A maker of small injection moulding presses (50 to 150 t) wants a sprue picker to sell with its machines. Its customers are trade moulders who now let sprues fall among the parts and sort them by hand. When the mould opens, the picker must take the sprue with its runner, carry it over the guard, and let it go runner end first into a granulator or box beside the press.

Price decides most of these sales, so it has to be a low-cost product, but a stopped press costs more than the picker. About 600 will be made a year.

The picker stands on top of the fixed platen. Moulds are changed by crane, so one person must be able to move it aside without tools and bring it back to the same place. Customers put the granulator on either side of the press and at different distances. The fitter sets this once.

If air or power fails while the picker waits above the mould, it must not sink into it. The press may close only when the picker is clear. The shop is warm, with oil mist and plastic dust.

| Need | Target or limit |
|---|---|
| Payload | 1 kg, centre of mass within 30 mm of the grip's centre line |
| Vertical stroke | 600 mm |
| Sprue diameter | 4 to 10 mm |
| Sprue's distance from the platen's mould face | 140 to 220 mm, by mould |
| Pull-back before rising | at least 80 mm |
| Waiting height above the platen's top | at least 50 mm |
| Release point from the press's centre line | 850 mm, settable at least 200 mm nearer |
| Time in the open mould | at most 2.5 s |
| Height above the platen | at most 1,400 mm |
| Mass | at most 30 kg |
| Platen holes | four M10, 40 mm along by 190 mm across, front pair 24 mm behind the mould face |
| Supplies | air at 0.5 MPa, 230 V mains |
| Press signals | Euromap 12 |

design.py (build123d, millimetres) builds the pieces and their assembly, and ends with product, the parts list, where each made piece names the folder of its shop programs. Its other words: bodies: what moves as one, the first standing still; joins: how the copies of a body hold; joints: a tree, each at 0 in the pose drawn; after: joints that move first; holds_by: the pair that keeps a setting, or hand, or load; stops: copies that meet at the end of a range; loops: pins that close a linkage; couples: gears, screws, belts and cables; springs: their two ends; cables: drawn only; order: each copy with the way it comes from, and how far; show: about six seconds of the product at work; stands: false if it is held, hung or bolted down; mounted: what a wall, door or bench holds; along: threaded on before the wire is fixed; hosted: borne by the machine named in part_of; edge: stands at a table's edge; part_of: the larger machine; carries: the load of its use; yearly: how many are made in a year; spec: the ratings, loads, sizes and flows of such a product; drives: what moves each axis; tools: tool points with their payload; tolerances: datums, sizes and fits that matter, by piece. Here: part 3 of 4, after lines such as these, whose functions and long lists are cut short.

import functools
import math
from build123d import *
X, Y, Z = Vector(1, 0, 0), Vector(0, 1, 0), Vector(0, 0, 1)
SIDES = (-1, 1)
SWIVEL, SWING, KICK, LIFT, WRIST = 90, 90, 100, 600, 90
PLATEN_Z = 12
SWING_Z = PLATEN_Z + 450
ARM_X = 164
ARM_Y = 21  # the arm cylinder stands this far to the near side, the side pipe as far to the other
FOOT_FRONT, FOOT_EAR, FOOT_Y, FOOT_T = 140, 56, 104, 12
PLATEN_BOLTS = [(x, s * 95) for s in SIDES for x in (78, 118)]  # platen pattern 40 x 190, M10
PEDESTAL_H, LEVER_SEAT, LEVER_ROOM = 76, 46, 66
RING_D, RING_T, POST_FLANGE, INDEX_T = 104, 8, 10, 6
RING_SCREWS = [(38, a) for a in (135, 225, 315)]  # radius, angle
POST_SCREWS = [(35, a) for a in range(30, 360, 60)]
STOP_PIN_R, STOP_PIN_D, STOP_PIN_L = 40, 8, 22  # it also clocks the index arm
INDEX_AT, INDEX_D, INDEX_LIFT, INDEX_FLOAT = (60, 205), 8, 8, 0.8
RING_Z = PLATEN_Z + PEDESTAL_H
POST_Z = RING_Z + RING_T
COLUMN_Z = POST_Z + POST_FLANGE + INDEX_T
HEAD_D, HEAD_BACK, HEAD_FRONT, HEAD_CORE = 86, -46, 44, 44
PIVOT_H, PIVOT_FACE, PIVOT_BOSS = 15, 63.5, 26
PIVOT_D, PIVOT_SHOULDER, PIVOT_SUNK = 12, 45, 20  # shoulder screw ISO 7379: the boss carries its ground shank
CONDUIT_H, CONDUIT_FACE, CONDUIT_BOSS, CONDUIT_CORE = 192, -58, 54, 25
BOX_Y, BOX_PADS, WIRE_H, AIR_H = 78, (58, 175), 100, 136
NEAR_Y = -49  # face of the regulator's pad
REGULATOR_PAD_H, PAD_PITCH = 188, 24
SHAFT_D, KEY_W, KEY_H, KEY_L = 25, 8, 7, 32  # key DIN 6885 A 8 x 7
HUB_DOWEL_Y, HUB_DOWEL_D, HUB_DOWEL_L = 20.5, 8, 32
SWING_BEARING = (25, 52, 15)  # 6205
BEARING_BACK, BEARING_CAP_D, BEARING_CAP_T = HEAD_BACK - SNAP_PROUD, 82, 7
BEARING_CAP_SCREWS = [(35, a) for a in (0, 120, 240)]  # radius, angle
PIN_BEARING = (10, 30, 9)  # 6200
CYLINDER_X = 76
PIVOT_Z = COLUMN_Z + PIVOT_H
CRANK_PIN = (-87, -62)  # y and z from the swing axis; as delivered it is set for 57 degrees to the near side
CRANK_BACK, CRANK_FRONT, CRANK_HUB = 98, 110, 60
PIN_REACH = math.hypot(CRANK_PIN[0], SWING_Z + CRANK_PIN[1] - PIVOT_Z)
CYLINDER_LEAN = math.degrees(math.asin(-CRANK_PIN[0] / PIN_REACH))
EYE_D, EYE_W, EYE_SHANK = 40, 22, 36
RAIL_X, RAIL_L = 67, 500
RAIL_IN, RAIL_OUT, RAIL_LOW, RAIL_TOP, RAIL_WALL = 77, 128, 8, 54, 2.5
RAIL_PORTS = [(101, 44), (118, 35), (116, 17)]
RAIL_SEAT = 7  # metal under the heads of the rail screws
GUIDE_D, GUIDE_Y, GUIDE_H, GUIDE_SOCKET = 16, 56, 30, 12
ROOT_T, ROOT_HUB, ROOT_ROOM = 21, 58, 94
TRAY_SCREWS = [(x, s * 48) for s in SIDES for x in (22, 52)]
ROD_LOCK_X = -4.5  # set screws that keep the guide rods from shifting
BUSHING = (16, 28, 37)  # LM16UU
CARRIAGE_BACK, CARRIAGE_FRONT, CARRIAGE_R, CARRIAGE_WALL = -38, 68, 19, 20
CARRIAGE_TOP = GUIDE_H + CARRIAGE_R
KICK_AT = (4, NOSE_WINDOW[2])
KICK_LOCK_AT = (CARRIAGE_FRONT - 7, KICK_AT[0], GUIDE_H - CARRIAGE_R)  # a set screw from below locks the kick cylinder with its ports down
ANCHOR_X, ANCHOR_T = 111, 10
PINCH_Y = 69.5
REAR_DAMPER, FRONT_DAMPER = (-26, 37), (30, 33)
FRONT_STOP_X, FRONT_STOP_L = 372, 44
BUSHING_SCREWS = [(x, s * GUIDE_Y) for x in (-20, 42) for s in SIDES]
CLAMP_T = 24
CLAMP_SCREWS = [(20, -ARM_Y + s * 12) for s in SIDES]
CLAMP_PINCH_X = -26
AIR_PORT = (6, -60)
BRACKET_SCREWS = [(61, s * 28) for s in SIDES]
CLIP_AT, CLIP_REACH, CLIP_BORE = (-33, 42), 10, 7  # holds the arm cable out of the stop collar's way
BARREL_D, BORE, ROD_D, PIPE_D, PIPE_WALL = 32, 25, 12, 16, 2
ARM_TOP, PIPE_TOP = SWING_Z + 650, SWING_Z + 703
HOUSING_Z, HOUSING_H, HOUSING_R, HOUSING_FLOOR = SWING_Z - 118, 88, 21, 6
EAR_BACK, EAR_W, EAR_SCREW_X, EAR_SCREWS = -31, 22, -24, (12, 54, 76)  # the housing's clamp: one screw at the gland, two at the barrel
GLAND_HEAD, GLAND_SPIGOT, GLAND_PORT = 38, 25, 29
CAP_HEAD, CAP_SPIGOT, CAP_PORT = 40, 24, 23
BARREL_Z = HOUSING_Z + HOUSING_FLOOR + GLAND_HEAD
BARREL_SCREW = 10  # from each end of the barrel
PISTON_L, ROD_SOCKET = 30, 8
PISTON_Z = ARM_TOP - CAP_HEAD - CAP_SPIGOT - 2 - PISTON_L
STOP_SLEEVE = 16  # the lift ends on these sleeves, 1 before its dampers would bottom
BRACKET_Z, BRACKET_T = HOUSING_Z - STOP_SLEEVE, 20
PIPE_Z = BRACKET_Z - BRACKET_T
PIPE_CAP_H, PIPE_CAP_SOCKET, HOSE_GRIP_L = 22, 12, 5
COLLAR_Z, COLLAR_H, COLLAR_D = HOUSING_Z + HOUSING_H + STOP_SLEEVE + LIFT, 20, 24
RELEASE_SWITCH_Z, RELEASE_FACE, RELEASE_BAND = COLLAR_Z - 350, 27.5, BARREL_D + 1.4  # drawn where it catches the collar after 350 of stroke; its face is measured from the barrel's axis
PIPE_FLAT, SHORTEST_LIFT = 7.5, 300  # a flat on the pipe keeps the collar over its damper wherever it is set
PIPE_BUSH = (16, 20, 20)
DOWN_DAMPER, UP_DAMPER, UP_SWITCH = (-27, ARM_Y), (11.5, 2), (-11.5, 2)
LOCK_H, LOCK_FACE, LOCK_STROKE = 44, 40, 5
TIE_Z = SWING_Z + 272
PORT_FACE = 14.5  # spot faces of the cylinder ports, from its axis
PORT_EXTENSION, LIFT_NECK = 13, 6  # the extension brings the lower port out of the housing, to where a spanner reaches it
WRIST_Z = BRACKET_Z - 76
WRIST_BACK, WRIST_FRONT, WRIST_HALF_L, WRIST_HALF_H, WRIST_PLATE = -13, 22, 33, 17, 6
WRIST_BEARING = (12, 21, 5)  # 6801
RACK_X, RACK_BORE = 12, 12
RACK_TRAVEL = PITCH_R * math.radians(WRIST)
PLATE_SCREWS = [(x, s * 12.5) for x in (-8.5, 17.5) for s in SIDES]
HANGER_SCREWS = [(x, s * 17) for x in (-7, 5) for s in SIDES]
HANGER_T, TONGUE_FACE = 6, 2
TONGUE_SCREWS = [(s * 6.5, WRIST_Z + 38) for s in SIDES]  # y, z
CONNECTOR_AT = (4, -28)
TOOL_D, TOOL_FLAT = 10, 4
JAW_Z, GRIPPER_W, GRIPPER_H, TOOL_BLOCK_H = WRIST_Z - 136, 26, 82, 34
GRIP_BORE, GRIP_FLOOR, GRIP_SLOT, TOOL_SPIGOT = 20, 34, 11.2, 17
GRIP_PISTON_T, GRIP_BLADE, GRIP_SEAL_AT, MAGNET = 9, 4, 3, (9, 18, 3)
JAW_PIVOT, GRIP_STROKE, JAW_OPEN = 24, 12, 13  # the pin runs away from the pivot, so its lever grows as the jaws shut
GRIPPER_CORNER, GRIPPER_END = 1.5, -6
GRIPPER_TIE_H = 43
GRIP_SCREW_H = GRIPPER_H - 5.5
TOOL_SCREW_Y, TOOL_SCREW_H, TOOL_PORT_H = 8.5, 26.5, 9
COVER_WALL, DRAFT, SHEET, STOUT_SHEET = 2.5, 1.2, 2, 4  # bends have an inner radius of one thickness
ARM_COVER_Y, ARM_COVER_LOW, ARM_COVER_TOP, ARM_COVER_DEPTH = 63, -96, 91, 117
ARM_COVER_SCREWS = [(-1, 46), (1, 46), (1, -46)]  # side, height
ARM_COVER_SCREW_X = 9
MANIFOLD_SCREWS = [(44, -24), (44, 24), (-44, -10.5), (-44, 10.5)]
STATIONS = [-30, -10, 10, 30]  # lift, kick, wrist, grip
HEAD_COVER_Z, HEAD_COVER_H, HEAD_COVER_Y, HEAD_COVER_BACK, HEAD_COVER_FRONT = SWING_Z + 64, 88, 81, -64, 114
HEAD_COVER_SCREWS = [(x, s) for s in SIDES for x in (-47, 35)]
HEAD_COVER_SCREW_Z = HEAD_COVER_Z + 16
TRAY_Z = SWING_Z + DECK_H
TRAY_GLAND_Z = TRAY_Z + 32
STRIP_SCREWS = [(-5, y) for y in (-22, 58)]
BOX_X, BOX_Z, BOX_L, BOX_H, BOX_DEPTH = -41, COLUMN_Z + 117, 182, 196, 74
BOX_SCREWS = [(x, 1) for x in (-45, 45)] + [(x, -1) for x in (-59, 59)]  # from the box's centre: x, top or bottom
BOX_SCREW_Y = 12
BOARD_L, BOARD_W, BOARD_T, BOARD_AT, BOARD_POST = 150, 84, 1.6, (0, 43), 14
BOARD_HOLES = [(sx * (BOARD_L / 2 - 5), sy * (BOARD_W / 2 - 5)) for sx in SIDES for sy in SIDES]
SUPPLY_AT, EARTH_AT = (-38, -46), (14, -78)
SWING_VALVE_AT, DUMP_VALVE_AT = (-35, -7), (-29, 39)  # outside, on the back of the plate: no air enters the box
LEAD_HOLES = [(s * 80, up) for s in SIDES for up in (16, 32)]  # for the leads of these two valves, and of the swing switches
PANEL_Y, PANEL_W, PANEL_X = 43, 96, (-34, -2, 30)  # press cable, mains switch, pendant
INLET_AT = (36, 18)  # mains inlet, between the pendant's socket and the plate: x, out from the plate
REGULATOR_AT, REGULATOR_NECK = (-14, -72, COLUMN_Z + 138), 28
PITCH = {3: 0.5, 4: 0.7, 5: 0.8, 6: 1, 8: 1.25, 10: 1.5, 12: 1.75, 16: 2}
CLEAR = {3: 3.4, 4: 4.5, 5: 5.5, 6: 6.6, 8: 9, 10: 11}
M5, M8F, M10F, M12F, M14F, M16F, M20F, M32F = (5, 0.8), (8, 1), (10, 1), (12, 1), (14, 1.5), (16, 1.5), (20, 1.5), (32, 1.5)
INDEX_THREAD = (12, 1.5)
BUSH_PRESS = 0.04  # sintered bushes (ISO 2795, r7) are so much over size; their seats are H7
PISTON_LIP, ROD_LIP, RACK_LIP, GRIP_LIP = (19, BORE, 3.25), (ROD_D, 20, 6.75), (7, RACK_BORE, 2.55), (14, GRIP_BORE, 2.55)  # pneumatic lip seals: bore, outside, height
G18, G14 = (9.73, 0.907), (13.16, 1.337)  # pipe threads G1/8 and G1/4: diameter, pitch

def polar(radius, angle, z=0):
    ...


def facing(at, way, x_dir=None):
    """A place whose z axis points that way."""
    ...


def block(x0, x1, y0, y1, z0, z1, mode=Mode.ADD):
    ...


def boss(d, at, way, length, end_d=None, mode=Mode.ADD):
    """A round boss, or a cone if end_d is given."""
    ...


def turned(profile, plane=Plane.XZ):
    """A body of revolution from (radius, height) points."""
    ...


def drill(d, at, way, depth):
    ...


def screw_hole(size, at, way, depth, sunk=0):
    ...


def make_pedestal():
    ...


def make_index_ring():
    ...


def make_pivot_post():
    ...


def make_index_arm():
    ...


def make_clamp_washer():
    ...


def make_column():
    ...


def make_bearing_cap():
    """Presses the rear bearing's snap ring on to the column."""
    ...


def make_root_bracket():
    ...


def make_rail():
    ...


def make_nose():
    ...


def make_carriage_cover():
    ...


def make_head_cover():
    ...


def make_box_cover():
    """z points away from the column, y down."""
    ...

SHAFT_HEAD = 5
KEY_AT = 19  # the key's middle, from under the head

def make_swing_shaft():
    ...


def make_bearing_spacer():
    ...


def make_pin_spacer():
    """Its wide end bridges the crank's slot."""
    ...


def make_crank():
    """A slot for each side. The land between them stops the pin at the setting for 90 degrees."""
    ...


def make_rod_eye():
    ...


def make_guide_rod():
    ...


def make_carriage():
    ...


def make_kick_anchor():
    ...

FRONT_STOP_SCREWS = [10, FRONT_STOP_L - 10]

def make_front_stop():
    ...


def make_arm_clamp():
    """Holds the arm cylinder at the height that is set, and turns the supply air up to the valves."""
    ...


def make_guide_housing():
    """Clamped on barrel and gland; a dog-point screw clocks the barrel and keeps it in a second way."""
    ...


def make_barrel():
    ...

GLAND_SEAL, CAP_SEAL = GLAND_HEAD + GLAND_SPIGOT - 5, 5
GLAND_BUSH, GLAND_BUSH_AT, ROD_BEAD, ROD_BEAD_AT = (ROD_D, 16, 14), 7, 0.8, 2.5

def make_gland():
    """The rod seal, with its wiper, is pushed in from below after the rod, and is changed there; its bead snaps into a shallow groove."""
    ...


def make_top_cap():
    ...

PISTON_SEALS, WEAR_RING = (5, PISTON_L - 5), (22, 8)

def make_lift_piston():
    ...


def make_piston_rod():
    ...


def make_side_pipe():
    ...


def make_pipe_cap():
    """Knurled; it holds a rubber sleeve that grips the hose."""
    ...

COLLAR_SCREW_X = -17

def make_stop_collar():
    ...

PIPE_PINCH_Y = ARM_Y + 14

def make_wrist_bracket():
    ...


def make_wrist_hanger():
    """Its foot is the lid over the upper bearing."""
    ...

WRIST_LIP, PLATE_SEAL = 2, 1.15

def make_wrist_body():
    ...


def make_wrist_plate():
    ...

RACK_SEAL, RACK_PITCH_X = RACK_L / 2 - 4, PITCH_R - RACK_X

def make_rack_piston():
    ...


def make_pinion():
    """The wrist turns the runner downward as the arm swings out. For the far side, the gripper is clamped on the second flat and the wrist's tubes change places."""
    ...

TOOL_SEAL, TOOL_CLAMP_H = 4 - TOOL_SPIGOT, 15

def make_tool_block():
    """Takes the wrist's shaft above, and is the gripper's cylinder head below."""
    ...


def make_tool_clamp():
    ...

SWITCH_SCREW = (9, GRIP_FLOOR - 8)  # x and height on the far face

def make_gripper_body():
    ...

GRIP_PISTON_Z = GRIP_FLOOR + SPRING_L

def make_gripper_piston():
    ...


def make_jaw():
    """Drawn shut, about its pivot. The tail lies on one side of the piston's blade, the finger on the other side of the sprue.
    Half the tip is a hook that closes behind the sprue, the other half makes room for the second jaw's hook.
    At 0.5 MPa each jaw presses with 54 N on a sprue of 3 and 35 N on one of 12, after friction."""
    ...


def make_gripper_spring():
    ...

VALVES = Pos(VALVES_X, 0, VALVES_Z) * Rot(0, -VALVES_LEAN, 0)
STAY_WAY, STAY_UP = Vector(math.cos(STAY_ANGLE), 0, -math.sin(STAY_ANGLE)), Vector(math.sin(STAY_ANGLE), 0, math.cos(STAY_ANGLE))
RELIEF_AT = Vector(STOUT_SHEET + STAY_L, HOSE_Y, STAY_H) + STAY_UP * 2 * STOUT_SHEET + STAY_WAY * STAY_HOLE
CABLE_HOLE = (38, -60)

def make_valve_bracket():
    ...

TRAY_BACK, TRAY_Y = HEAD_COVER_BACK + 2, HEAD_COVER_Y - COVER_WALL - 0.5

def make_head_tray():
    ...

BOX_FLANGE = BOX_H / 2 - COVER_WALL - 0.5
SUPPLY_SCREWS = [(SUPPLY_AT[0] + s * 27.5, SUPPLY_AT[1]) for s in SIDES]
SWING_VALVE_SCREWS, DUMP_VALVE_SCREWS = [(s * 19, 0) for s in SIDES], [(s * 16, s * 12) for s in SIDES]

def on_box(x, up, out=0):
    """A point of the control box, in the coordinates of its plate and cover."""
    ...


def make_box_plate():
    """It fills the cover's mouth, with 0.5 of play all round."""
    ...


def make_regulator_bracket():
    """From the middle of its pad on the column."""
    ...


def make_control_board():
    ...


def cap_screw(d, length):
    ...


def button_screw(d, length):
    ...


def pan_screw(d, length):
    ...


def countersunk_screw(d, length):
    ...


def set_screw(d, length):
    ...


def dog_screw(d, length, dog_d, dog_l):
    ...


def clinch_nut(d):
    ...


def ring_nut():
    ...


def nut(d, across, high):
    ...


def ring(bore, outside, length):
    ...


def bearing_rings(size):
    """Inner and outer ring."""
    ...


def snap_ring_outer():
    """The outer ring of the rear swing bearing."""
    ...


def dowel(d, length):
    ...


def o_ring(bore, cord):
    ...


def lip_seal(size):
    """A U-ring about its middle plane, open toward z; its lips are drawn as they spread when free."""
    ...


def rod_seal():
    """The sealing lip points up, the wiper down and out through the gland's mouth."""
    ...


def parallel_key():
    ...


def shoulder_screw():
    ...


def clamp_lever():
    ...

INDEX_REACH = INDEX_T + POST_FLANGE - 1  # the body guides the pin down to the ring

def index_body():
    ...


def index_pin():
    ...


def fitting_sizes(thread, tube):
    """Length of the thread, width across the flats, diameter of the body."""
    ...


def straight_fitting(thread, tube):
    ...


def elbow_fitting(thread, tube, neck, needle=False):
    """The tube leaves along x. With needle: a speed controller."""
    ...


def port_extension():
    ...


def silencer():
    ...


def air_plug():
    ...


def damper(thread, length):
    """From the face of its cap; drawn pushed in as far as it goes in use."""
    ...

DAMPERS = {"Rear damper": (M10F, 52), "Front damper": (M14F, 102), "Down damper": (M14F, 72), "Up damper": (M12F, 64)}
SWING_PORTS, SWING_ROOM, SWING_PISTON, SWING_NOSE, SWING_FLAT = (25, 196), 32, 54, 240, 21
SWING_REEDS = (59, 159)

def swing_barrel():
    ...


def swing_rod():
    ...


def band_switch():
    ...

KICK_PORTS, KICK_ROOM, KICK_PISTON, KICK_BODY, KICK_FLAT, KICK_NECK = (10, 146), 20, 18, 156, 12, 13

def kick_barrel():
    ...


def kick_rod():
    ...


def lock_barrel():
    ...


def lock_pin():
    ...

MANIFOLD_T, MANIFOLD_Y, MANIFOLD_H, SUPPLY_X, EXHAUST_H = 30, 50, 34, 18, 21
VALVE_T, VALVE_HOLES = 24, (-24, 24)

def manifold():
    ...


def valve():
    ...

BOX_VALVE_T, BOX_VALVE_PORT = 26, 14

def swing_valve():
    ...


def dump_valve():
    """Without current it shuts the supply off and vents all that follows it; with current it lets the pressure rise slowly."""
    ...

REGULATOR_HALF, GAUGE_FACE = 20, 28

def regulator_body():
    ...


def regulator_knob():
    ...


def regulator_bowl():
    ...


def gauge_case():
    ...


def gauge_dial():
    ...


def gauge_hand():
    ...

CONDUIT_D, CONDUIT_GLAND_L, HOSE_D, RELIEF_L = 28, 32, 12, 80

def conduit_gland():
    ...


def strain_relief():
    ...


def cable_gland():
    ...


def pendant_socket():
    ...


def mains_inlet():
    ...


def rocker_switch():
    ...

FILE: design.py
def power_supply():
    with BuildPart() as part:
        block(-39, 27, -25.5, 25.5, 0, 28)
        block(27, 39, -25.5, 25.5, 0, 16)
        with BuildSketch(Plane.XY.offset(28)):
            with Locations((-6, 0)), GridLocations(8, 0, 7, 1):
                SlotOverall(38, 3, rotation=90)
        extrude(amount=-1, mode=Mode.SUBTRACT)
        for s in SIDES:
            drill(3, (s * 27.5, 0, 0), Z, 6)
    return part.part


STRIP_Y, STRIP_HALF = (STRIP_SCREWS[0][1] + STRIP_SCREWS[1][1]) / 2, (STRIP_SCREWS[1][1] - STRIP_SCREWS[0][1]) / 2
STRIP_H = 26


def grommet(bore, hole, sheet=SHEET):
    r, lip = hole / 2, hole / 2 + 1
    with BuildPart() as part:
        turned([(bore / 2, -1.5), (lip, -1.5), (lip, 0), (r, 0), (r, sheet), (lip, sheet), (lip, sheet + 1.5), (bore / 2, sheet + 1.5)])
    return part.part


def terminal_strip():
    with BuildPart() as part:
        block(-11, 11, -STRIP_HALF - 5, STRIP_HALF + 5, 0, 6)
        block(-11, 11, 5 - STRIP_HALF, STRIP_HALF - 5, 6, 18)
        with BuildSketch(Plane.XY.offset(18)):
            with Locations((0, -20), (0, 20)), GridLocations(11, 4.1, 2, 7):
                Circle(1.8)
        extrude(amount=-4, mode=Mode.SUBTRACT)
        block(-11, 11, -5, 5, 18, STRIP_H)  # clamps both cables
        drill(7.1, (-11, 0, STRIP_H - 4), X, 8)
        drill(7.1, (5.5, 0, STRIP_H), -Z, 8)
        for s in SIDES:
            drill(CLEAR[3], (0, s * STRIP_HALF, 0), Z, 6)
    return part.part


def cable_tie():
    """Round the barrel and its tube."""
    with BuildPart() as part:
        for grow, mode in ((1, Mode.ADD), (0, Mode.SUBTRACT)):
            with BuildSketch():
                Circle(BARREL_D / 2 + grow)
                with Locations((BARREL_D / 2 + 4.3, 0)):
                    Circle(4.3 + grow)
                make_hull()
            extrude(amount=3.6, mode=mode)
        block(-2, 3, -BARREL_D / 2 - 4.5, -BARREL_D / 2 - 0.4, -0.8, 4.4)
    return part.part


def cable_clip():
    middle = (-5, CLIP_REACH, CLIP_BORE / 2 + 1)
    with BuildPart() as part:
        block(-5, 5, -5, CLIP_REACH, 0, 2)
        boss(CLIP_BORE + 2.4, Vector(middle) + Z * 0.2, X, 10)
        drill(CLIP_BORE, middle, X, 10)
        drill(4.3, (0, 0, 0), Z, 2)
    return part.part


def hank_tie():
    """Round the turns of the coiled press cable."""
    width = COIL_TURNS * COIL_PITCH + 1
    with BuildPart() as part:
        with BuildSketch():
            SlotOverall(width + 2, COIL_PITCH + 2)
            with Locations(Location((-width / 2 + 1, COIL_PITCH / 2), 125)):
                Rectangle(24, 1, align=(Align.MIN, Align.CENTER))
                Rectangle(6, 4.5)
            SlotOverall(width, COIL_PITCH, mode=Mode.SUBTRACT)
        extrude(amount=1.8, both=True)
    return part.part


def proximity_switch():
    with BuildPart() as part:
        turned([(0, 0), (3.5, 0), (4, 0.5), (4, 40), (2.5, 42), (2.5, 46), (0, 46)])
    return part.part


def release_switch():
    """The stop collar passes 2.5 from its face; the side pipe, 4 further off, is out of its range."""
    with BuildPart() as part:
        block(-5, 5, 15, RELEASE_FACE, -14, 8)
        drill(RELEASE_BAND, (0, 0, -15), Z, 24)
    return part.part


def grip_switch():
    """It lies on the middle of the face, next to the magnet. A sprue of 3 stops the piston 2.5 short of its empty place."""
    middle = SWITCH_SCREW[0]
    with BuildPart() as part:
        block(-3, middle, -8, 8, 0, 5)
        block(middle - 3, middle + 3, -8, 40, 0, 5)
        with BuildSketch():  # it slides to suit the sprue's thickness
            SlotCenterToCenter(8, 3.2, rotation=90)
        extrude(amount=5, mode=Mode.SUBTRACT)
    return part.part


def gripper_tie():
    """Round the gripper and its switch."""
    with BuildPart() as part:
        for grow, mode in ((1, Mode.ADD), (0, Mode.SUBTRACT)):
            with BuildSketch():
                RectangleRounded(GRIPPER_W + 2 * grow, GRIPPER_W + 2 * grow, GRIPPER_CORNER + grow)
                with Locations((0, GRIPPER_W / 2 + 2.5)):
                    RectangleRounded(6.4 + 2 * grow, 5 + 2 * grow, 0.2 + grow)
                make_hull()
            extrude(amount=2.5, mode=mode)
        block(-GRIPPER_W / 2 - 4, -GRIPPER_W / 2 - 0.4, -2, 2, -0.8, 3.3)
    return part.part


def gripper_connector():
    with BuildPart() as part:
        block(-15, 11, -10, 5, 0, 9)
        block(-14, 10, -9, 5, 9, 11)
        block(-15, 11, -10, 5, 11, 20)
        screw_hole(3, (0, 0, 20), -Z, 20, sunk=5)
    return part.part


PLUG_W, PLUG_H, PLUG_L, PLUG_AT = 58, 84, 78, (RAIL_OUT + 29, 26)
COIL_X, COIL_PITCH, COIL_TURNS = 369, 9.4, 4
COIL_TURN = [(148, 462, Z), (104, 510, -Y), (68, 510, -Y), (-104, 510, -Y), (-136, 497, -Y - Z), (-148, 462, -Z), (-20, 392, Y)]  # y, height over the platen, direction


def press_plug():
    """Two inserts of 16 pins, side by side in one hood."""
    w, h = PLUG_W / 2, PLUG_H / 2
    with BuildPart() as part:
        block(-w, w, -h, h, 0, 50)
        fillet(part.edges().filter_by(Axis.Z), 5)
        boss(24, (0, 0, 49), Z, PLUG_L - 49)
        drill(10, (0, 0, PLUG_L), -Z, 12)
        for s in SIDES:
            block(s * 2, s * (w - 4), 6 - h, h - 6, 0, 8, Mode.SUBTRACT)
    return part.part


def plug_tie():
    """Round the far rail and the plug."""
    with BuildPart() as part:
        for grow, mode in ((1, Mode.ADD), (0, Mode.SUBTRACT)):
            with BuildSketch(Plane.YZ):
                with Locations(((RAIL_IN + RAIL_OUT - 20) / 2, (RAIL_LOW + RAIL_TOP) / 2)):
                    RectangleRounded(RAIL_OUT - RAIL_IN - 20 + 2 * grow, RAIL_TOP - RAIL_LOW + 2 * grow, 3 + grow)
                with Locations(PLUG_AT):
                    RectangleRounded(PLUG_W + 2 * grow, PLUG_H + 2 * grow, 5 + grow)
                make_hull()
            extrude(amount=4.8, mode=mode)
    return part.part


# ---------------------------------------------------------------- places

PEDESTAL = Pos(0, 0, PLATEN_Z)
COLUMN = Pos(0, 0, COLUMN_Z)
BEARING_CAP = facing((HEAD_BACK, 0, SWING_Z), -X, Z)
ROOT = Pos(RAIL_X, 0, SWING_Z)
SWING_CYLINDER = Pos(CYLINDER_X, 0, PIVOT_Z) * Rot(CYLINDER_LEAN, 0, 0)
PIN = Vector(CYLINDER_X, CRANK_PIN[0], SWING_Z + CRANK_PIN[1])
CARRIAGE = Pos(ARM_X, 0, SWING_Z)
ANCHOR = Pos(ANCHOR_X, 0, SWING_Z)
FRONT_STOP = Pos(FRONT_STOP_X, 0, SWING_Z)
KICK_CYLINDER = facing((ARM_X + CARRIAGE_FRONT, KICK_AT[0], SWING_Z + KICK_AT[1]), X, -Z)
ARM_CLAMP = Pos(ARM_X, 0, SWING_Z + CARRIAGE_TOP)
HOUSING = Pos(ARM_X, 0, HOUSING_Z)
GLAND = Pos(ARM_X, -ARM_Y, HOUSING_Z + HOUSING_FLOOR)
TOP_CAP = Pos(ARM_X, -ARM_Y, ARM_TOP - CAP_HEAD - CAP_SPIGOT)
PISTON = Pos(ARM_X, -ARM_Y, PISTON_Z)
LOCK = facing((ARM_X, LOCK_FACE, HOUSING_Z + LOCK_H), Y, X)
COLLAR = Pos(ARM_X, ARM_Y, COLLAR_Z)
RELEASE_SWITCH = Pos(ARM_X, -ARM_Y, RELEASE_SWITCH_Z)
PIPE_CAP = Pos(ARM_X, ARM_Y, PIPE_TOP - PIPE_CAP_H)
BRACKET = Pos(ARM_X, 0, BRACKET_Z)
WRIST_BODY = Pos(ARM_X, 0, WRIST_Z)
HANGER = WRIST_BODY * Pos(0, 0, WRIST_HALF_H)
PLATES = [WRIST_BODY * Rot(turn, 0, 0) * Pos(0, WRIST_HALF_L, 0) for turn in (0, 180)]
RACK = WRIST_BODY * facing((RACK_X, -RACK_TRAVEL / 2, 0), Y, X)
GRIPPER = Pos(ARM_X, 0, JAW_Z)
TOOL_BLOCK = GRIPPER * Pos(0, 0, GRIPPER_H)
GRIP_PISTON = GRIPPER * Pos(0, 0, GRIP_PISTON_Z)
TRAY = Pos(0, 0, TRAY_Z)
BOX = facing((BOX_X, BOX_Y, BOX_Z), Y, X)
BOARD = BOX * Pos(on_box(*BOARD_AT, BOARD_POST))
SWING_VALVE, DUMP_VALVE = (BOX * facing(on_box(*middle), -Z, X) for middle in (SWING_VALVE_AT, DUMP_VALVE_AT))
REGULATOR = Pos(REGULATOR_AT)
GAUGE = REGULATOR * facing((0, -REGULATOR_HALF, -4), -Y, X)
INDEX = Pos(polar(*INDEX_AT, COLUMN_Z))
PLUG_X = 224
PLUG = facing((PLUG_X, PLUG_AT[0], SWING_Z + PLUG_AT[1]), X, Y)
HANK_TIES = [PEDESTAL * facing((COIL_X - COIL_PITCH * ((COIL_TURNS - 1) / 2 + k / len(COIL_TURN)), *COIL_TURN[k][:2]), s * COIL_TURN[k][2], s * X) for k, s in zip((2, 4), SIDES)]
CLIP = ARM_CLAMP * Pos(CLIP_AT)
RELIEF = VALVES * facing(RELIEF_AT, STAY_UP, Y)
CONDUIT_ENDS = [facing((CONDUIT_FACE, 0, COLUMN_Z + CONDUIT_H), -X, Y), facing((TRAY_BACK, 0, TRAY_GLAND_Z), -X, Y)]
PANEL = [BOX * facing(on_box(x, -BOX_FLANGE, PANEL_Y), Y, X) for x in PANEL_X]
INLET = BOX * facing(on_box(INLET_AT[0], -BOX_FLANGE, INLET_AT[1]), Y, X)
SWING_ELBOWS = [SWING_CYLINDER * facing((0, SWING_FLAT, z), Y, way) for z, way in zip(SWING_PORTS, (-X, -Z))]
SWING_SWITCHES = [SWING_CYLINDER * Pos(0, 0, z) * Rot(0, 0, -32) for z in SWING_REEDS]
KICK_ELBOWS = [KICK_CYLINDER * facing((KICK_FLAT, 0, z), X, way) for z, way in zip(KICK_PORTS, (-Z - Y * 0.3, -Z))]
LOWER_PORT = GLAND * facing((PORT_FACE, 0, GLAND_PORT), X, Z)

LIFT_ELBOWS = [LOWER_PORT * Pos(0, 0, PORT_EXTENSION), TOP_CAP * facing((PORT_FACE, 0, CAP_SPIGOT + CAP_PORT), X, -Z)]
WRIST_ELBOWS = [plate * facing((RACK_X, WRIST_PLATE, 0), Y, way) for plate, way in zip(PLATES, (Z, -Z))]
GRIP_ELBOW = TOOL_BLOCK * facing((0, GRIPPER_W / 2, TOOL_PORT_H), Y, X)
SUPPLY_ELBOW = VALVES * facing((SUPPLY_X, -MANIFOLD_Y, 0), -Y, -X)
AIR_FITTINGS = [ARM_CLAMP * facing((*AIR_PORT, CLAMP_T), Z), ARM_CLAMP * facing((-10, AIR_PORT[1] + 1, CLAMP_T / 2), -X)]
OUTLET = REGULATOR * facing((REGULATOR_HALF, 0, 0), X)
BOARD_PLUGS = {"supply": (-17, -36), "safety": (-46, 35), "arm": (-8, 35), "press": (-69, 8), "pendant": (30, 35), "switches": (56, 35), "valves": (-69, -20)}

if __name__ == "__main__":
    swing_inner, swing_outer = bearing_rings(SWING_BEARING)
    pin_inner, pin_outer = bearing_rings(PIN_BEARING)
    wrist_inner, wrist_outer = bearing_rings(WRIST_BEARING)
    front_seat, rear_seat = (facing((x, 0, SWING_Z), X) for x in (HEAD_FRONT - SWING_BEARING[2], BEARING_BACK))
    pin_seats = [facing(PIN + X * x, X) for x in (0, -PIN_BEARING[2])]
    wrist_seats = [WRIST_BODY * Pos(0, 0, z) for z in (WRIST_LIP - WRIST_HALF_H, WRIST_HALF_H - WRIST_BEARING[2])]
    rail, guide_rod, wrist_plate, jaw = make_rail(), make_guide_rod(), make_wrist_plate(), make_jaw()
    one_valve, one_silencer, band, gland = valve(), silencer(), band_switch(), conduit_gland()
    ring_screw = countersunk_screw(6, 16)

    assembly = Compound(children=[
        PEDESTAL * make_pedestal(),  # Pedestal-1
        *[PEDESTAL * Pos(x, y, FOOT_T - 1) * ring(10.5, 20, 2) for x, y in PLATEN_BOLTS],  # Platen washer
        *[PEDESTAL * Pos(x, y, FOOT_T + 1) * cap_screw(10, 25) for x, y in PLATEN_BOLTS],  # Platen bolt
        Pos(0, 0, RING_Z) * make_index_ring(),  # Index ring-1
        *[Pos(polar(r, a, POST_Z - 0.23)) * ring_screw for r, a in RING_SCREWS],  # Ring screw

        Pos(0, 0, POST_Z) * make_pivot_post(),  # Pivot post-1
        Pos(STOP_PIN_R, 0, RING_Z + 1.5) * dowel(STOP_PIN_D, STOP_PIN_L),  # Stop pin-1
        *[facing(polar(r, a, POST_Z + 6.5), -Z) * cap_screw(6, 20) for r, a in POST_SCREWS],  # Post screw
        Pos(0, 0, POST_Z + POST_FLANGE) * make_index_arm(),  # Index arm-1
        INDEX * index_body(),  # Index plunger-1
        INDEX * index_pin(),  # Locking knob-1
        PEDESTAL * Pos(0, 0, LEVER_SEAT - 8) * make_clamp_washer(),  # Clamp washer-1
        PEDESTAL * facing((0, 0, LEVER_SEAT - 8), -Z, polar(1, 135)) * clamp_lever(),  # Clamp lever-1
        COLUMN * make_column(),  # Column-1
        front_seat * swing_outer,  # Swing bearing outer-1
        rear_seat * snap_ring_outer(),  # Locating bearing outer-1
        BEARING_CAP * make_bearing_cap(),  # Bearing cap-1
        *[BEARING_CAP * Pos(polar(*screw, BEARING_CAP_T)) * cap_screw(5, 16) for screw in BEARING_CAP_SCREWS],  # Bearing cap screw
        facing((PIVOT_FACE - PIVOT_SUNK, 0, PIVOT_Z), X) * shoulder_screw(),  # Cylinder pivot-1

        Pos(0, NEAR_Y, COLUMN_Z + REGULATOR_PAD_H) * make_regulator_bracket(),  # Regulator bracket-1
        *[facing((s * PAD_PITCH / 2, NEAR_Y - SHEET, COLUMN_Z + REGULATOR_PAD_H), -Y) * button_screw(6, 10) for s in SIDES],  # Regulator screw
        REGULATOR * regulator_body(),  # Regulator-1
        REGULATOR * Pos(0, 0, REGULATOR_NECK + 11) * regulator_knob(),  # Regulator knob-1
        REGULATOR * Pos(0, 0, -42) * regulator_bowl(),  # Filter bowl-1
        REGULATOR * Pos(0, 0, REGULATOR_NECK + SHEET) * ring(28, 35, 8),  # Regulator nut-1
        GAUGE * gauge_case(),  # Gauge-1
        GAUGE * Pos(0, 0, GAUGE_FACE - 3) * gauge_dial(),  # Gauge dial-1
        GAUGE * Pos(0, 0, GAUGE_FACE - 2) * Rot(0, 0, 225) * gauge_hand(),  # Gauge hand-1
        REGULATOR * facing((-REGULATOR_HALF, 0, 0), -X) * air_plug(),  # Air plug-1
        OUTLET * straight_fitting(G14, 8),  # Outlet fitting-1

        BOX * make_box_plate(),  # Box plate-1
        *[facing((0, BOX_Y + SHEET, COLUMN_Z + h), Y) * button_screw(8, 16) for h in BOX_PADS],  # Box screw
        *[BOARD * Pos(x, y, -BOARD_POST) * ring(3, 4.2, BOARD_POST) for x, y in BOARD_HOLES],  # Standoff
        BOARD * make_control_board(),  # Control board-1
        *[BOARD * Pos(x, y, BOARD_T) * pan_screw(3, 6) for x, y in BOARD_HOLES],  # Board screw
        BOX * Pos(on_box(*SUPPLY_AT, SHEET)) * power_supply(),  # Power supply-1
        *[BOX * facing(on_box(*at), -Z) * pan_screw(3, 6) for at in SUPPLY_SCREWS],  # Supply screw
        SWING_VALVE * swing_valve(),  # Swing valve-1
        *[SWING_VALVE * Pos(x, y, BOX_VALVE_T) * cap_screw(3, 30) for x, y in SWING_VALVE_SCREWS],  # Swing valve screw
        *[SWING_VALVE * facing((x, y, -SHEET), -Z) * clinch_nut(3) for x, y in SWING_VALVE_SCREWS],  # Swing valve nut
        DUMP_VALVE * dump_valve(),  # Dump valve-1
        *[DUMP_VALVE * Pos(x, y, BOX_VALVE_T) * cap_screw(3, 30) for x, y in DUMP_VALVE_SCREWS],  # Dump valve screw
        *[DUMP_VALVE * facing((x, y, -SHEET), -Z) * clinch_nut(3) for x, y in DUMP_VALVE_SCREWS],  # Dump valve nut
        BOX * Pos(on_box(*EARTH_AT)) * dowel(4, 12),  # Earth stud-1
        BOX * Pos(on_box(*EARTH_AT, SHEET)) * ring(4.3, 8, 1.5),  # Earth washer-1
        BOX * Pos(on_box(*EARTH_AT, SHEET + 1.5)) * nut(4, 7, 3.2),  # Earth nut-1
        *[BOX * Pos(on_box(*at)) * grommet(3, 6) for at in LEAD_HOLES],  # Grommet
        PANEL[0] * cable_gland(),  # Cable gland-1
        PANEL[1] * rocker_switch(),  # Mains switch-1
        PANEL[2] * pendant_socket(),  # Pendant socket-1
        INLET * mains_inlet(),  # Mains inlet-1
        *[place * Pos(0, 0, -SHEET - 4) * nut(16, 20, 4) for place in [*PANEL[::2], INLET]],  # Gland nut
        *[BOX * facing(on_box(x, s * (BOX_FLANGE - SHEET), BOX_SCREW_Y), s * Y) * clinch_nut(4) for x, s in BOX_SCREWS],  # Box cover nut
        BOX * make_box_cover(),  # Box cover-1
        *[BOX * facing(on_box(x, s * (BOX_H / 2 - 0.16), BOX_SCREW_Y), -s * Y) * pan_screw(4, 8) for x, s in BOX_SCREWS],  # Box cover screw
        *[place * gland for place in CONDUIT_ENDS],  # Conduit gland

        SWING_CYLINDER * swing_barrel(),  # Swing cylinder-1
        *[place * elbow_fitting(G18, 6, 2.5, True) for place in SWING_ELBOWS],  # Swing speed controller
        *[place * Pos(0, 0, -4) * ring(41.6, 43, 8) for place in SWING_SWITCHES],  # Switch band
        *[place * band for place in SWING_SWITCHES],  # Swing switch
        SWING_CYLINDER * swing_rod(),  # Swing rod-1
        SWING_CYLINDER * Pos(0, 0, PIN_REACH - EYE_SHANK - 7) * nut(14, 21, 7),  # Eye nut-1
        SWING_CYLINDER * Pos(0, 0, PIN_REACH) * make_rod_eye(),  # Rod eye-1
        *[seat * pin_outer for seat in pin_seats],  # Eye bearing outer

        *[seat * pin_inner for seat in pin_seats],  # Eye bearing inner
        facing(PIN - X * PIN_BEARING[2], -X) * cap_screw(10, 55),  # Crank pin-1
        facing(PIN + X * PIN_BEARING[2], X) * make_pin_spacer(),  # Pin spacer-1
        facing((CRANK_FRONT, PIN.Y, PIN.Z), X) * ring(10.7, 21, 2.5),  # Pin washer-1
        facing((CRANK_FRONT + 2.5, PIN.Y, PIN.Z), X) * nut(10, 16, 8.4),  # Pin nut-1

        facing((CRANK_FRONT - SHAFT_HEAD, 0, SWING_Z), -X, -Y) * make_swing_shaft(),  # Swing shaft-1
        Pos(CRANK_FRONT - SHAFT_HEAD - KEY_AT, 0, SWING_Z + SHAFT_D / 2 - 4) * parallel_key(),  # Key-1
        ROOT * make_crank(),  # Crank-1
        *[ROOT * facing((-HUB_DOWEL_L / 2, s * HUB_DOWEL_Y, 0), X) * dowel(HUB_DOWEL_D, HUB_DOWEL_L) for s in SIDES],  # Hub dowel
        ROOT * make_root_bracket(),  # Root bracket-1
        facing((HEAD_FRONT, 0, SWING_Z), X) * ring(25.1, 33, RAIL_X - ROOT_T - HEAD_FRONT),  # Shim-1
        front_seat * swing_inner,  # Swing bearing inner-1
        rear_seat * swing_inner,  # Locating bearing inner-1
        rear_seat * Pos(0, 0, SWING_BEARING[2]) * make_bearing_spacer(),  # Bearing spacer-1
        facing((BEARING_BACK, 0, SWING_Z), -X) * ring_nut(),  # Shaft nut-1
        *[ROOT * Pos(RAIL_L / 2, 0, 0) * Rot(0, 0, turn) * rail for turn in (0, 180)],  # Rail
        *[ROOT * facing((-RAIL_SEAT, s * y, z), -X) * cap_screw(5, 20) for s in SIDES for y, z in RAIL_PORTS],  # Root screw
        *[ROOT * facing((-GUIDE_SOCKET, s * GUIDE_Y, GUIDE_H), X) * guide_rod for s in SIDES],  # Guide rod
        ROOT * Pos(RAIL_L, 0, 0) * make_nose(),  # Nose-1
        *[ROOT * facing((RAIL_L + RAIL_SEAT, s * y, z), X) * cap_screw(5, 20) for s in SIDES for y, z in RAIL_PORTS],  # Nose screw
        *[ROOT * Pos(RAIL_L + ROD_LOCK_X, s * GUIDE_Y, GUIDE_H + GUIDE_D / 2 + 10) * set_screw(5, 10) for s in SIDES],  # Guide rod screw
        ANCHOR * make_kick_anchor(),  # Kick anchor-1
        *[ANCHOR * Pos(ANCHOR_T / 2, s * PINCH_Y, GUIDE_H + 12) * cap_screw(5, 20) for s in SIDES],  # Anchor screw
        CARRIAGE * facing((CARRIAGE_BACK, *REAR_DAMPER), X) * damper(*DAMPERS["Rear damper"]),  # Rear damper-1
        ANCHOR * facing((0, *REAR_DAMPER), -X) * nut(10, 16, 5),  # Rear damper nut-1
        KICK_CYLINDER * kick_rod(),  # Kick rod-1
        ANCHOR * facing((ANCHOR_T, *KICK_AT), X) * nut(8, 13, 4),  # Kick rod nut-1
        FRONT_STOP * make_front_stop(),  # Front stop-1
        *[FRONT_STOP * Pos(x, PINCH_Y, GUIDE_H + 12) * cap_screw(5, 20) for x in FRONT_STOP_SCREWS],  # Front stop screw
        CARRIAGE * facing((CARRIAGE_FRONT + KICK, *FRONT_DAMPER), -X) * damper(*DAMPERS["Front damper"]),  # Front damper-1
        FRONT_STOP * facing((FRONT_STOP_L, *FRONT_DAMPER), X) * nut(14, 21, 7),  # Front damper nut-1
        PLUG * press_plug(),  # Press plug-1
        *[Pos(PLUG_X + x, 0, SWING_Z) * plug_tie() for x in (12, 36)],  # Plug tie
        *[place * hank_tie() for place in HANK_TIES],  # Hank tie
        TRAY * make_head_tray(),  # Head tray-1
        *[TRAY * Pos(x, y, SHEET) * button_screw(5, 10) for x, y in TRAY_SCREWS],  # Tray screw
        CONDUIT_ENDS[1] * Pos(0, 0, -SHEET - 6) * nut(32, 38, 6),  # Conduit nut-1
        *[TRAY * facing((x, y, 0), -Z) * clinch_nut(3) for x, y in STRIP_SCREWS],  # Strip nut
        *[facing((x, s * (TRAY_Y - SHEET), HEAD_COVER_SCREW_Z), -s * Y) * clinch_nut(4) for x, s in HEAD_COVER_SCREWS],  # Head cover nut
        TRAY * Pos(STRIP_SCREWS[0][0], STRIP_Y, SHEET) * terminal_strip(),  # Terminal strip-1
        *[TRAY * Pos(x, y, SHEET + 6) * pan_screw(3, 10) for x, y in STRIP_SCREWS],  # Strip screw
        Pos(0, 0, HEAD_COVER_Z) * make_head_cover(),  # Head cover-1
        *[facing((x, s * (HEAD_COVER_Y - 0.24), HEAD_COVER_SCREW_Z), s * Y) * pan_screw(4, 8) for x, s in HEAD_COVER_SCREWS],  # Head cover screw

        CARRIAGE * make_carriage(),  # Carriage-1
        *[CARRIAGE * facing((x, s * GUIDE_Y, GUIDE_H), X) * ring(BUSHING[0] + 0.04, *BUSHING[1:]) for x in (CARRIAGE_BACK, CARRIAGE_FRONT - BUSHING[2]) for s in SIDES],  # Ball bushing
        *[CARRIAGE * Pos(x, y, CARRIAGE_TOP) * set_screw(4, 5) for x, y in BUSHING_SCREWS],  # Bushing screw
        CLIP * cable_clip(),  # Cable clip-1
        CLIP * Pos(0, 0, 2) * button_screw(4, 6),  # Clip screw-1
        KICK_CYLINDER * kick_barrel(),  # Kick cylinder-1
        CARRIAGE * facing(KICK_LOCK_AT, -Z) * set_screw(5, 8),  # Kick cylinder screw-1
        *[place * elbow_fitting(G18, 6, KICK_NECK, True) for place in KICK_ELBOWS],  # Kick speed controller
        ARM_CLAMP * make_arm_clamp(),  # Arm clamp-1
        *[ARM_CLAMP * Pos(x, y, CLAMP_T - 9) * cap_screw(5, 25) for x, y in CLAMP_SCREWS],  # Arm clamp screw
        ARM_CLAMP * facing((CLAMP_PINCH_X, -2, CLAMP_T / 2), Y) * cap_screw(6, 35),  # Arm pinch screw-1
        *[place * straight_fitting(G18, 8) for place in AIR_FITTINGS],  # Supply fitting
        VALVES * make_valve_bracket(),  # Valve bracket-1
        *[ARM_CLAMP * Pos(x, y, STOUT_SHEET) * button_screw(5, 12) for x, y in BRACKET_SCREWS],  # Bracket screw
        VALVES * facing((-STOUT_SHEET, *CABLE_HOLE), X) * grommet(7.2, 12, STOUT_SHEET),  # Cable grommet-1
        VALVES * manifold(),  # Manifold-1
        *[VALVES * facing((MANIFOLD_T - 4, y, z), X) * cap_screw(4, 30) for y, z in MANIFOLD_SCREWS],  # Manifold screw
        *[VALVES * Pos(MANIFOLD_T, y, 0) * one_valve for y in STATIONS[::3]],  # Valve
        *[VALVES * Pos(MANIFOLD_T, y, 0) * one_valve for y in STATIONS[1:3]],  # Vented valve
        *[VALVES * facing((MANIFOLD_T + VALVE_T, y, z), X) * cap_screw(3, 30) for y in STATIONS for z in VALVE_HOLES],  # Valve screw
        *[VALVES * facing((SUPPLY_X, -MANIFOLD_Y, s * EXHAUST_H), -Y, X) * one_silencer for s in SIDES],  # Silencer
        SUPPLY_ELBOW * elbow_fitting(G14, 8, 20),  # Supply elbow-1
        RELIEF * strain_relief(),  # Strain relief-1
        RELIEF * Pos(0, 0, -STOUT_SHEET - 5) * nut(20, 24, 5),  # Strain relief nut-1
        VALVES * make_carriage_cover(),  # Carriage cover-1
        *[VALVES * facing((ARM_COVER_SCREW_X, s * (ARM_COVER_Y - 0.09), z), s * Y) * pan_screw(4, 8) for s, z in ARM_COVER_SCREWS],  # Carriage cover screw
        HOUSING * make_guide_housing(),  # Guide housing-1
        *[HOUSING * Pos(0, ARM_Y, z) * ring(PIPE_BUSH[0] + 0.06, PIPE_BUSH[1] + BUSH_PRESS, PIPE_BUSH[2]) for z in (0, HOUSING_H - PIPE_BUSH[2])],  # Pipe bush
        GLAND * make_gland(),  # Gland-1
        GLAND * Pos(0, 0, GLAND_BUSH_AT) * ring(GLAND_BUSH[0] + 0.05, GLAND_BUSH[1] + BUSH_PRESS, GLAND_BUSH[2]),  # Rod bush-1
        GLAND * rod_seal(),  # Rod seal-1
        *[place * o_ring(21.5, 2) for place in (GLAND * Pos(0, 0, GLAND_SEAL), TOP_CAP * Pos(0, 0, CAP_SEAL))],  # Barrel seal
        Pos(ARM_X, -ARM_Y, BARREL_Z) * make_barrel(),  # Barrel-1
        facing((ARM_X + HOUSING_R, -ARM_Y, BARREL_Z + BARREL_SCREW), X) * dog_screw(6, 8, 4, 3),  # Barrel screw-1
        *[HOUSING * facing((EAR_SCREW_X, -ARM_Y - EAR_W / 2, z), -Y) * cap_screw(5, 20) for z in EAR_SCREWS],  # Housing screw
        TOP_CAP * make_top_cap(),  # Top cap-1
        *[TOP_CAP * facing((0, s * BARREL_D / 2, CAP_SPIGOT - BARREL_SCREW), s * Y) * button_screw(5, 10) for s in SIDES],  # Cap screw
        Pos(ARM_X, -ARM_Y, TIE_Z) * cable_tie(),  # Cable tie-1
        RELEASE_SWITCH * Pos(0, 0, -4) * ring(BARREL_D, RELEASE_BAND, 8),  # Release band-1
        RELEASE_SWITCH * release_switch(),  # Release switch-1
        LOWER_PORT * port_extension(),  # Port extension-1
        *[place * elbow_fitting(G18, 8, LIFT_NECK, True) for place in LIFT_ELBOWS],  # Lift speed controller
        Pos(ARM_X + DOWN_DAMPER[0], DOWN_DAMPER[1], COLLAR_Z - LIFT) * damper(*DAMPERS["Down damper"]),  # Down damper-1
        HOUSING * Pos(*DOWN_DAMPER, HOUSING_H) * nut(14, 19, STOP_SLEEVE),  # Down stop sleeve-1
        BRACKET * facing((*UP_DAMPER, 0), -Z) * damper(*DAMPERS["Up damper"]),  # Up damper-1
        HOUSING * Pos(*UP_DAMPER, -STOP_SLEEVE) * nut(12, 17, STOP_SLEEVE),  # Up stop sleeve-1
        BRACKET * Pos(*UP_SWITCH, 1) * proximity_switch(),  # Arm switch-1
        HOUSING * Pos(*UP_SWITCH, -4) * nut(8, 13, 4),  # Arm switch nut-1
        LOCK * lock_barrel(),  # Lock cylinder-1
        LOCK * lock_pin(),  # Lock pin-1

        PISTON * make_lift_piston(),  # Lift piston-1
        *[PISTON * facing((0, 0, z), s * Z) * lip_seal(PISTON_LIP) for s, z in zip(SIDES, PISTON_SEALS)],  # Piston seal
        PISTON * Pos(0, 0, (PISTON_L - WEAR_RING[1]) / 2) * ring(WEAR_RING[0], BORE - 0.06, WEAR_RING[1]),  # Wear ring-1
        PISTON * Pos(0, 0, PISTON_L - 9) * ring(6.2, 11, 1),  # Piston screw seal-1
        PISTON * Pos(0, 0, PISTON_L - 8) * cap_screw(6, 25),  # Piston screw-1
        BRACKET * Pos(0, -ARM_Y, -ROD_SOCKET) * make_piston_rod(),  # Piston rod-1
        Pos(ARM_X, ARM_Y, PIPE_Z) * make_side_pipe(),  # Side pipe-1
        COLLAR * make_stop_collar(),  # Stop collar-1
        COLLAR * facing((COLLAR_SCREW_X, 8, COLLAR_H / 2), Y) * cap_screw(5, 16),  # Collar screw-1
        COLLAR * facing((0, PIPE_FLAT + 5.03, COLLAR_H / 2), Y) * set_screw(5, 5),  # Collar key-1
        PIPE_CAP * make_pipe_cap(),  # Pipe cap-1
        PIPE_CAP * Pos(0, 0, PIPE_CAP_SOCKET) * ring(HOSE_D - 0.5, 16.1, HOSE_GRIP_L),  # Hose sleeve-1
        PIPE_CAP * facing((0, PIPE_D / 2 + 4, PIPE_CAP_SOCKET / 2), Y) * set_screw(4, 4),  # Pipe cap screw-1
        BRACKET * make_wrist_bracket(),  # Wrist bracket-1
        BRACKET * facing((0, -ARM_Y, -BRACKET_T), -Z) * cap_screw(6, 25),  # Rod screw-1
        BRACKET * facing((10, PIPE_PINCH_Y, -BRACKET_T / 2), X) * cap_screw(5, 25),  # Pipe pinch screw-1
        HANGER * make_wrist_hanger(),  # Wrist hanger-1
        *[facing((ARM_X + TONGUE_FACE + 4, y, z), X) * cap_screw(5, 16) for y, z in TONGUE_SCREWS],  # Tongue screw
        *[HANGER * Pos(x, y, HANGER_T) * cap_screw(4, 12) for x, y in HANGER_SCREWS],  # Hanger screw
        WRIST_BODY * make_wrist_body(),  # Wrist body-1
        *[seat * wrist_outer for seat in wrist_seats],  # Wrist bearing outer
        *[place * facing((RACK_X, -PLATE_SEAL / 2, 0), Y) * o_ring(13, 1.5) for place in PLATES],  # Plate seal
        *[place * wrist_plate for place in PLATES],  # Wrist plate
        *[place * facing((x, WRIST_PLATE - 2, z), Y) * cap_screw(3, 10) for place in PLATES for x, z in PLATE_SCREWS],  # Plate screw
        *[place * elbow_fitting(M5, 4, 3, True) for place in WRIST_ELBOWS],  # Wrist speed controller
        HANGER * Pos(*CONNECTOR_AT, 0) * gripper_connector(),  # Gripper connector-1
        HANGER * Pos(*CONNECTOR_AT, 15) * cap_screw(3, 20),  # Connector screw-1
        RACK * make_rack_piston(),  # Rack piston-1
        *[RACK * facing((0, 0, s * RACK_SEAL), s * Z) * lip_seal(RACK_LIP) for s in SIDES],  # Rack seal

        WRIST_BODY * make_pinion(),  # Pinion-1
        *[seat * wrist_inner for seat in wrist_seats],  # Wrist bearing inner
        TOOL_BLOCK * make_tool_block(),  # Tool block-1
        TOOL_BLOCK * Pos(TOOL_FLAT, 0, TOOL_SCREW_H) * make_tool_clamp(),  # Tool clamp-1
        *[TOOL_BLOCK * facing((GRIPPER_W / 2 - 4.5, s * TOOL_SCREW_Y, TOOL_SCREW_H), X) * cap_screw(4, 12) for s in SIDES],  # Tool screw
        TOOL_BLOCK * Pos(0, 0, TOOL_SEAL) * o_ring(17, 1.8),  # Tool block seal-1
        GRIP_ELBOW * elbow_fitting(M5, 4, 3),  # Grip elbow-1
        GRIPPER * make_gripper_body(),  # Gripper body-1
        *[GRIPPER * facing((s * GRIPPER_W / 2, 0, GRIP_SCREW_H), s * X) * button_screw(4, 8) for s in SIDES],  # Gripper screw
        GRIPPER * facing((-GRIPPER_W / 2, 0, JAW_PIVOT), X) * dowel(4, GRIPPER_W),  # Jaw pivot-1
        GRIPPER * Pos(0, 0, GRIP_FLOOR) * make_gripper_spring(),  # Gripper spring-1
        GRIPPER * facing((SWITCH_SCREW[0], GRIPPER_W / 2, SWITCH_SCREW[1]), Y, -X) * grip_switch(),  # Grip switch-1
        GRIPPER * facing((SWITCH_SCREW[0], GRIPPER_W / 2 + 5, SWITCH_SCREW[1]), Y) * pan_screw(3, 10),  # Switch screw-1
        GRIPPER * Pos(0, 0, GRIPPER_TIE_H) * gripper_tie(),  # Gripper tie-1
        GRIP_PISTON * make_gripper_piston(),  # Gripper piston-1
        GRIP_PISTON * Pos(0, 0, GRIP_SEAL_AT) * lip_seal(GRIP_LIP),  # Gripper piston seal-1
        GRIP_PISTON * Pos(0, 0, GRIP_PISTON_T - MAGNET[2]) * ring(*MAGNET),  # Magnet-1
        GRIPPER * facing((-5, 0, GRIP_STROKE), X) * dowel(3, 10),  # Drive pin-1
        *[GRIPPER * Pos(0, 0, JAW_PIVOT) * Rot(0, 0, turn) * Rot(JAW_OPEN, 0, 0) * jaw for turn in (0, 180)],  # Jaw
    ])


# ---------------------------------------------------------------- product

WHITE, GREY, BRIGHT, ZINC, BLACK_ANODISED = "#e9eae5 paint", "#b9bdc1 paint", "aluminium", "zinc steel", "#161718 anodised aluminium"
ALLOY, CASTING, PROFILE, STEEL, PLATE = "aluminium 6061-T6", "aluminium A356", "aluminium 6063-T6", "steel C45", "mild steel S235"

MADE = {
    "Pedestal": (CASTING, WHITE), "Column": (CASTING, WHITE), "Root bracket": (CASTING, WHITE), "Nose": (CASTING, GREY), "Crank": (CASTING, BRIGHT),
    "Index ring": (PLATE, ZINC), "Index arm": (PLATE, ZINC), "Pivot post": (STEEL, ZINC), "Clamp washer": (STEEL, ZINC),
    "Swing shaft": (STEEL, "blackened steel"), "Bearing spacer": (PLATE, "steel"), "Pin spacer": (STEEL, ZINC), "Rod eye": (ALLOY, BRIGHT),
    "Rail": (PROFILE, GREY), "Guide rod": ("hardened shaft steel", "chrome"), "Carriage": (ALLOY, BRIGHT), "Kick anchor": (ALLOY, BRIGHT), "Front stop": (ALLOY, BRIGHT),
    "Arm clamp": (ALLOY, BRIGHT), "Guide housing": (ALLOY, BRIGHT), "Barrel": (PROFILE, BRIGHT), "Gland": (ALLOY, BRIGHT), "Top cap": (ALLOY, BRIGHT),
    "Lift piston": (ALLOY, BRIGHT), "Piston rod": ("hardened shaft steel", "chrome"), "Side pipe": (STEEL, "chrome"), "Pipe cap": (ALLOY, BLACK_ANODISED),
    "Stop collar": (ALLOY, BRIGHT), "Wrist bracket": (ALLOY, "dark grey anodised aluminium"), "Wrist hanger": (ALLOY, BRIGHT), "Wrist body": (ALLOY, BRIGHT), "Wrist plate": (ALLOY, BRIGHT),
    "Rack piston": ("alloy steel 42CrMo4", "steel"), "Pinion": ("alloy steel 42CrMo4", "steel"), "Tool block": (ALLOY, BRIGHT), "Tool clamp": (ALLOY, BRIGHT),
    "Gripper body": (ALLOY, BLACK_ANODISED), "Gripper piston": ("stainless steel 303", "steel"), "Jaw": ("alloy steel 42CrMo4", "blackened steel"), "Gripper spring": ("spring steel", "steel"),
    "Carriage cover": ("ABS", "#f0f1ec plastic"), "Head cover": ("ABS", "#f0f1ec plastic"), "Box cover": ("ABS V0", "#f0f1ec plastic"),
    "Valve bracket": ("structural steel S355", ZINC), "Head tray": ("steel DC01", ZINC), "Box plate": ("steel DC01", WHITE), "Regulator bracket": ("steel DC01", ZINC),
    "Control board": ("FR4", "green plastic"), "Bearing cap": (ALLOY, BRIGHT),
}
BLACK_SCREWS = {
    "Platen bolt": "ISO4762 M10x25", "Ring screw": "ISO10642 M6x16", "Post screw": "ISO4762 M6x20", "Regulator screw": "ISO7380 M6x10", "Box screw": "ISO7380 M8x16",
    "Swing valve screw": "ISO4762 M3x30", "Dump valve screw": "ISO4762 M3x30", "Clip screw": "ISO7380 M4x6", "Crank pin": "ISO4762 M10x55", "Anchor screw": "ISO4762 M5x20", "Front stop screw": "ISO4762 M5x20", "Tray screw": "ISO7380 M5x10", "Arm clamp screw": "ISO4762 M5x25",
    "Arm pinch screw": "ISO4762 M6x35", "Bracket screw": "ISO7380 M5x12", "Manifold screw": "ISO4762 M4x30", "Valve screw": "ISO4762 M3x30", "Piston screw": "ISO4762 M6x25", "Collar screw": "ISO4762 M5x16",
    "Guide rod screw": "ISO4026 M5x10", "Pipe cap screw": "ISO4026 M4x4", "Collar key": "ISO4026 M5x5", "Bushing screw": "ISO4026 M4x5", "Rod screw": "ISO4762 M6x25", "Pipe pinch screw": "ISO4762 M5x25", "Tongue screw": "ISO4762 M5x16", "Hanger screw": "ISO4762 M4x12", "Plate screw": "ISO4762 M3x10",
    "Connector screw": "ISO4762 M3x20", "Tool screw": "ISO4762 M4x12", "Gripper screw": "ISO7380 M4x8", "Bearing cap screw": "ISO4762 M5x16", "Housing screw": "ISO4762 M5x20",
}
STANDARD = {
    "Platen washer": "ISO7089 M10", "Stop pin": "ISO2338 8x22", "Hub dowel": "ISO2338 8x32", "Standoff": "STANDOFF M3x14", "Board screw": "ISO7045 M3x6", "Supply screw": "ISO7045 M3x6",
    "Swing valve nut": "CLINCH M3", "Dump valve nut": "CLINCH M3", "Strip nut": "CLINCH M3", "Box cover nut": "CLINCH M4", "Head cover nut": "CLINCH M4", "Earth stud": "STUD M4x12", "Earth nut": "ISO4032 M4",
    "Cable gland": "GLAND M16", "Mains switch": "SWITCH rocker", "Box cover screw": "ISO7045 M4x8", "Head cover screw": "ISO7045 M4x8", "Carriage cover screw": "ISO7045 M4x8",
    "Swing bearing outer": "BEARING 6205", "Swing bearing inner": "BEARING 6205", "Eye bearing outer": "BEARING 6200", "Eye bearing inner": "BEARING 6200", "Wrist bearing outer": "BEARING 6801", "Wrist bearing inner": "BEARING 6801",
    "Eye nut": "ISO4035 M14x1.5", "Pin nut": "ISO4032 M10", "Root screw": "ISO4762 M5x20", "Nose screw": "ISO4762 M5x20",
    "Rear damper nut": "ISO4035 M10x1", "Kick rod nut": "ISO4035 M8", "Front damper nut": "ISO4035 M14x1.5", "Arm switch nut": "ISO4035 M8x1",
    "Strip screw": "ISO7045 M3x10", "Switch screw": "ISO7045 M3x10", "Cap screw": "ISO7380 M5x10", "Jaw pivot": "ISO2338 4x26",
    "Barrel seal": "ORING 21.5x2", "Plate seal": "ORING 13x1.5", "Tool block seal": "ORING 17x1.8",
}


def thread(male, size, start, end):
    d, pitch = size if isinstance(size, tuple) else (size, PITCH[size])
    start, end = ((0, 0, p) if isinstance(p, (int, float)) else p for p in (start, end))
    return {"male": male, "d": d, "pitch": pitch, "from": list(start), "to": list(end)}


def made(name):
    return {"folder": name.lower().replace(" ", "_"), "material": MADE[name][0], "finish": MADE[name][1]}


def unit(name, material, finish, grams, *threads):
    return {"bought": name, "material": material, "finish": finish, "grams": grams, **({"threads": list(threads)} if threads else {})}


def fitting(name, size, tube, grams, finish="#dcdcd4 plastic"):
    return unit(name, "nickel-plated brass", finish, grams, thread(True, size, 0, -fitting_sizes(size, tube)[0]))


SWING_UNIT = "air cylinder, 40 bore x 100 stroke, rear eye, air cushions, magnet piston"
KICK_UNIT = "air cylinder, 20 bore x 100 stroke, nose mount, long rod"
LOCK_UNIT = "pin cylinder, 14 bore x 5 stroke, extended by a spring of 30 N"
INDEX_UNIT = "index plunger M12x1.5 with hardened 8 mm pin, spring and rest position"
FILTER_UNIT = "filter-regulator G1/4, 0.05 to 0.85 MPa"
REED_UNIT = "reed switch 24 V 0.2 A with band clip for bore 40"
GAUGE_UNIT = "pressure gauge 42 mm, 1 MPa, G1/8"
RELEASE_UNIT = "flat inductive proximity switch, 24 V 0.2 A PNP, range 4 mm on all metals, with band for tube 32"
LOCATING_UNIT = "ball bearing 6205-2RS NR, with snap ring"
UNITS = {
    "Press plug": unit("rectangular 32-pin plug for Euromap 12, with hood", "aluminium", "#6f7377 paint", 250),
    "Mains inlet": unit("locking mains inlet M16x1.5, 2 poles and earth, 250 V 10 A", "PA6", "black plastic", 15, thread(True, M16F, 0, -10)),
    "Release switch": unit(RELEASE_UNIT, "PBT", "black plastic", 12),
    "Release band": {**unit(RELEASE_UNIT, "stainless steel", "stainless steel", 5), "flexible": True},
    "Plug tie": {**unit("cable tie 4.8 x 430", "PA6", "black plastic", 2), "flexible": True},
    "Hank tie": {**unit("cable tie 3.6 x 140", "PA6", "black plastic", 0.6), "flexible": True},
    "Cable clip": unit("P-clip for cable 7, hole M4", "PA6", "black plastic", 0.7),
    "Index plunger": unit(INDEX_UNIT, "steel", ZINC, 14, thread(True, INDEX_THREAD, 0, -INDEX_REACH)),
    "Locking knob": unit(INDEX_UNIT, "steel", "black plastic", 18),
    "Clamp lever": unit("flat ratchet clamp lever M16x40, 150 long", "zinc", "black paint", 390, thread(True, 16, 0, -40)),
    "Cylinder pivot": unit("shoulder screw ISO 7379 12x45 M10", "steel", "blackened steel", 64, thread(True, 10, 0, -16)),
    "Regulator": unit(FILTER_UNIT, "aluminium", "#c3c4bc paint", 190, *[thread(False, G14, (s * REGULATOR_HALF, 0, 0), (s * 10, 0, 0)) for s in SIDES],
                      thread(False, G18, (0, -REGULATOR_HALF, -4), (0, -12, -4)), thread(True, (28, 1), REGULATOR_NECK, REGULATOR_NECK + 11)),
    "Regulator knob": unit(FILTER_UNIT, "acetal", "#9fa29d plastic", 15),
    "Filter bowl": unit(FILTER_UNIT, "PC", "clear", 20),
    "Regulator nut": unit("panel nut M28x1", "acetal", "#c9cac2 plastic", 4, thread(False, (28, 1), 0, 8)),
    "Gauge": unit(GAUGE_UNIT, "steel", "black paint", 50, thread(True, G18, 0, -7)),
    "Gauge dial": unit(GAUGE_UNIT, "aluminium", "white paint", 3),
    "Gauge hand": unit(GAUGE_UNIT, "aluminium", "black paint", 0.2),
    "Air plug": unit("quick-coupling plug G1/4", "steel", "chrome", 26, thread(True, G14, 0, -8)),
    "Outlet fitting": fitting("push-in fitting G1/4 for tube 8", G14, 8, 18, "chrome"),
    "Supply fitting": fitting("push-in fitting G1/8 for tube 8", G18, 8, 12, "#2c2d2b plastic"),
    "Supply elbow": fitting("long push-in elbow G1/4 for tube 8", G14, 8, 30),
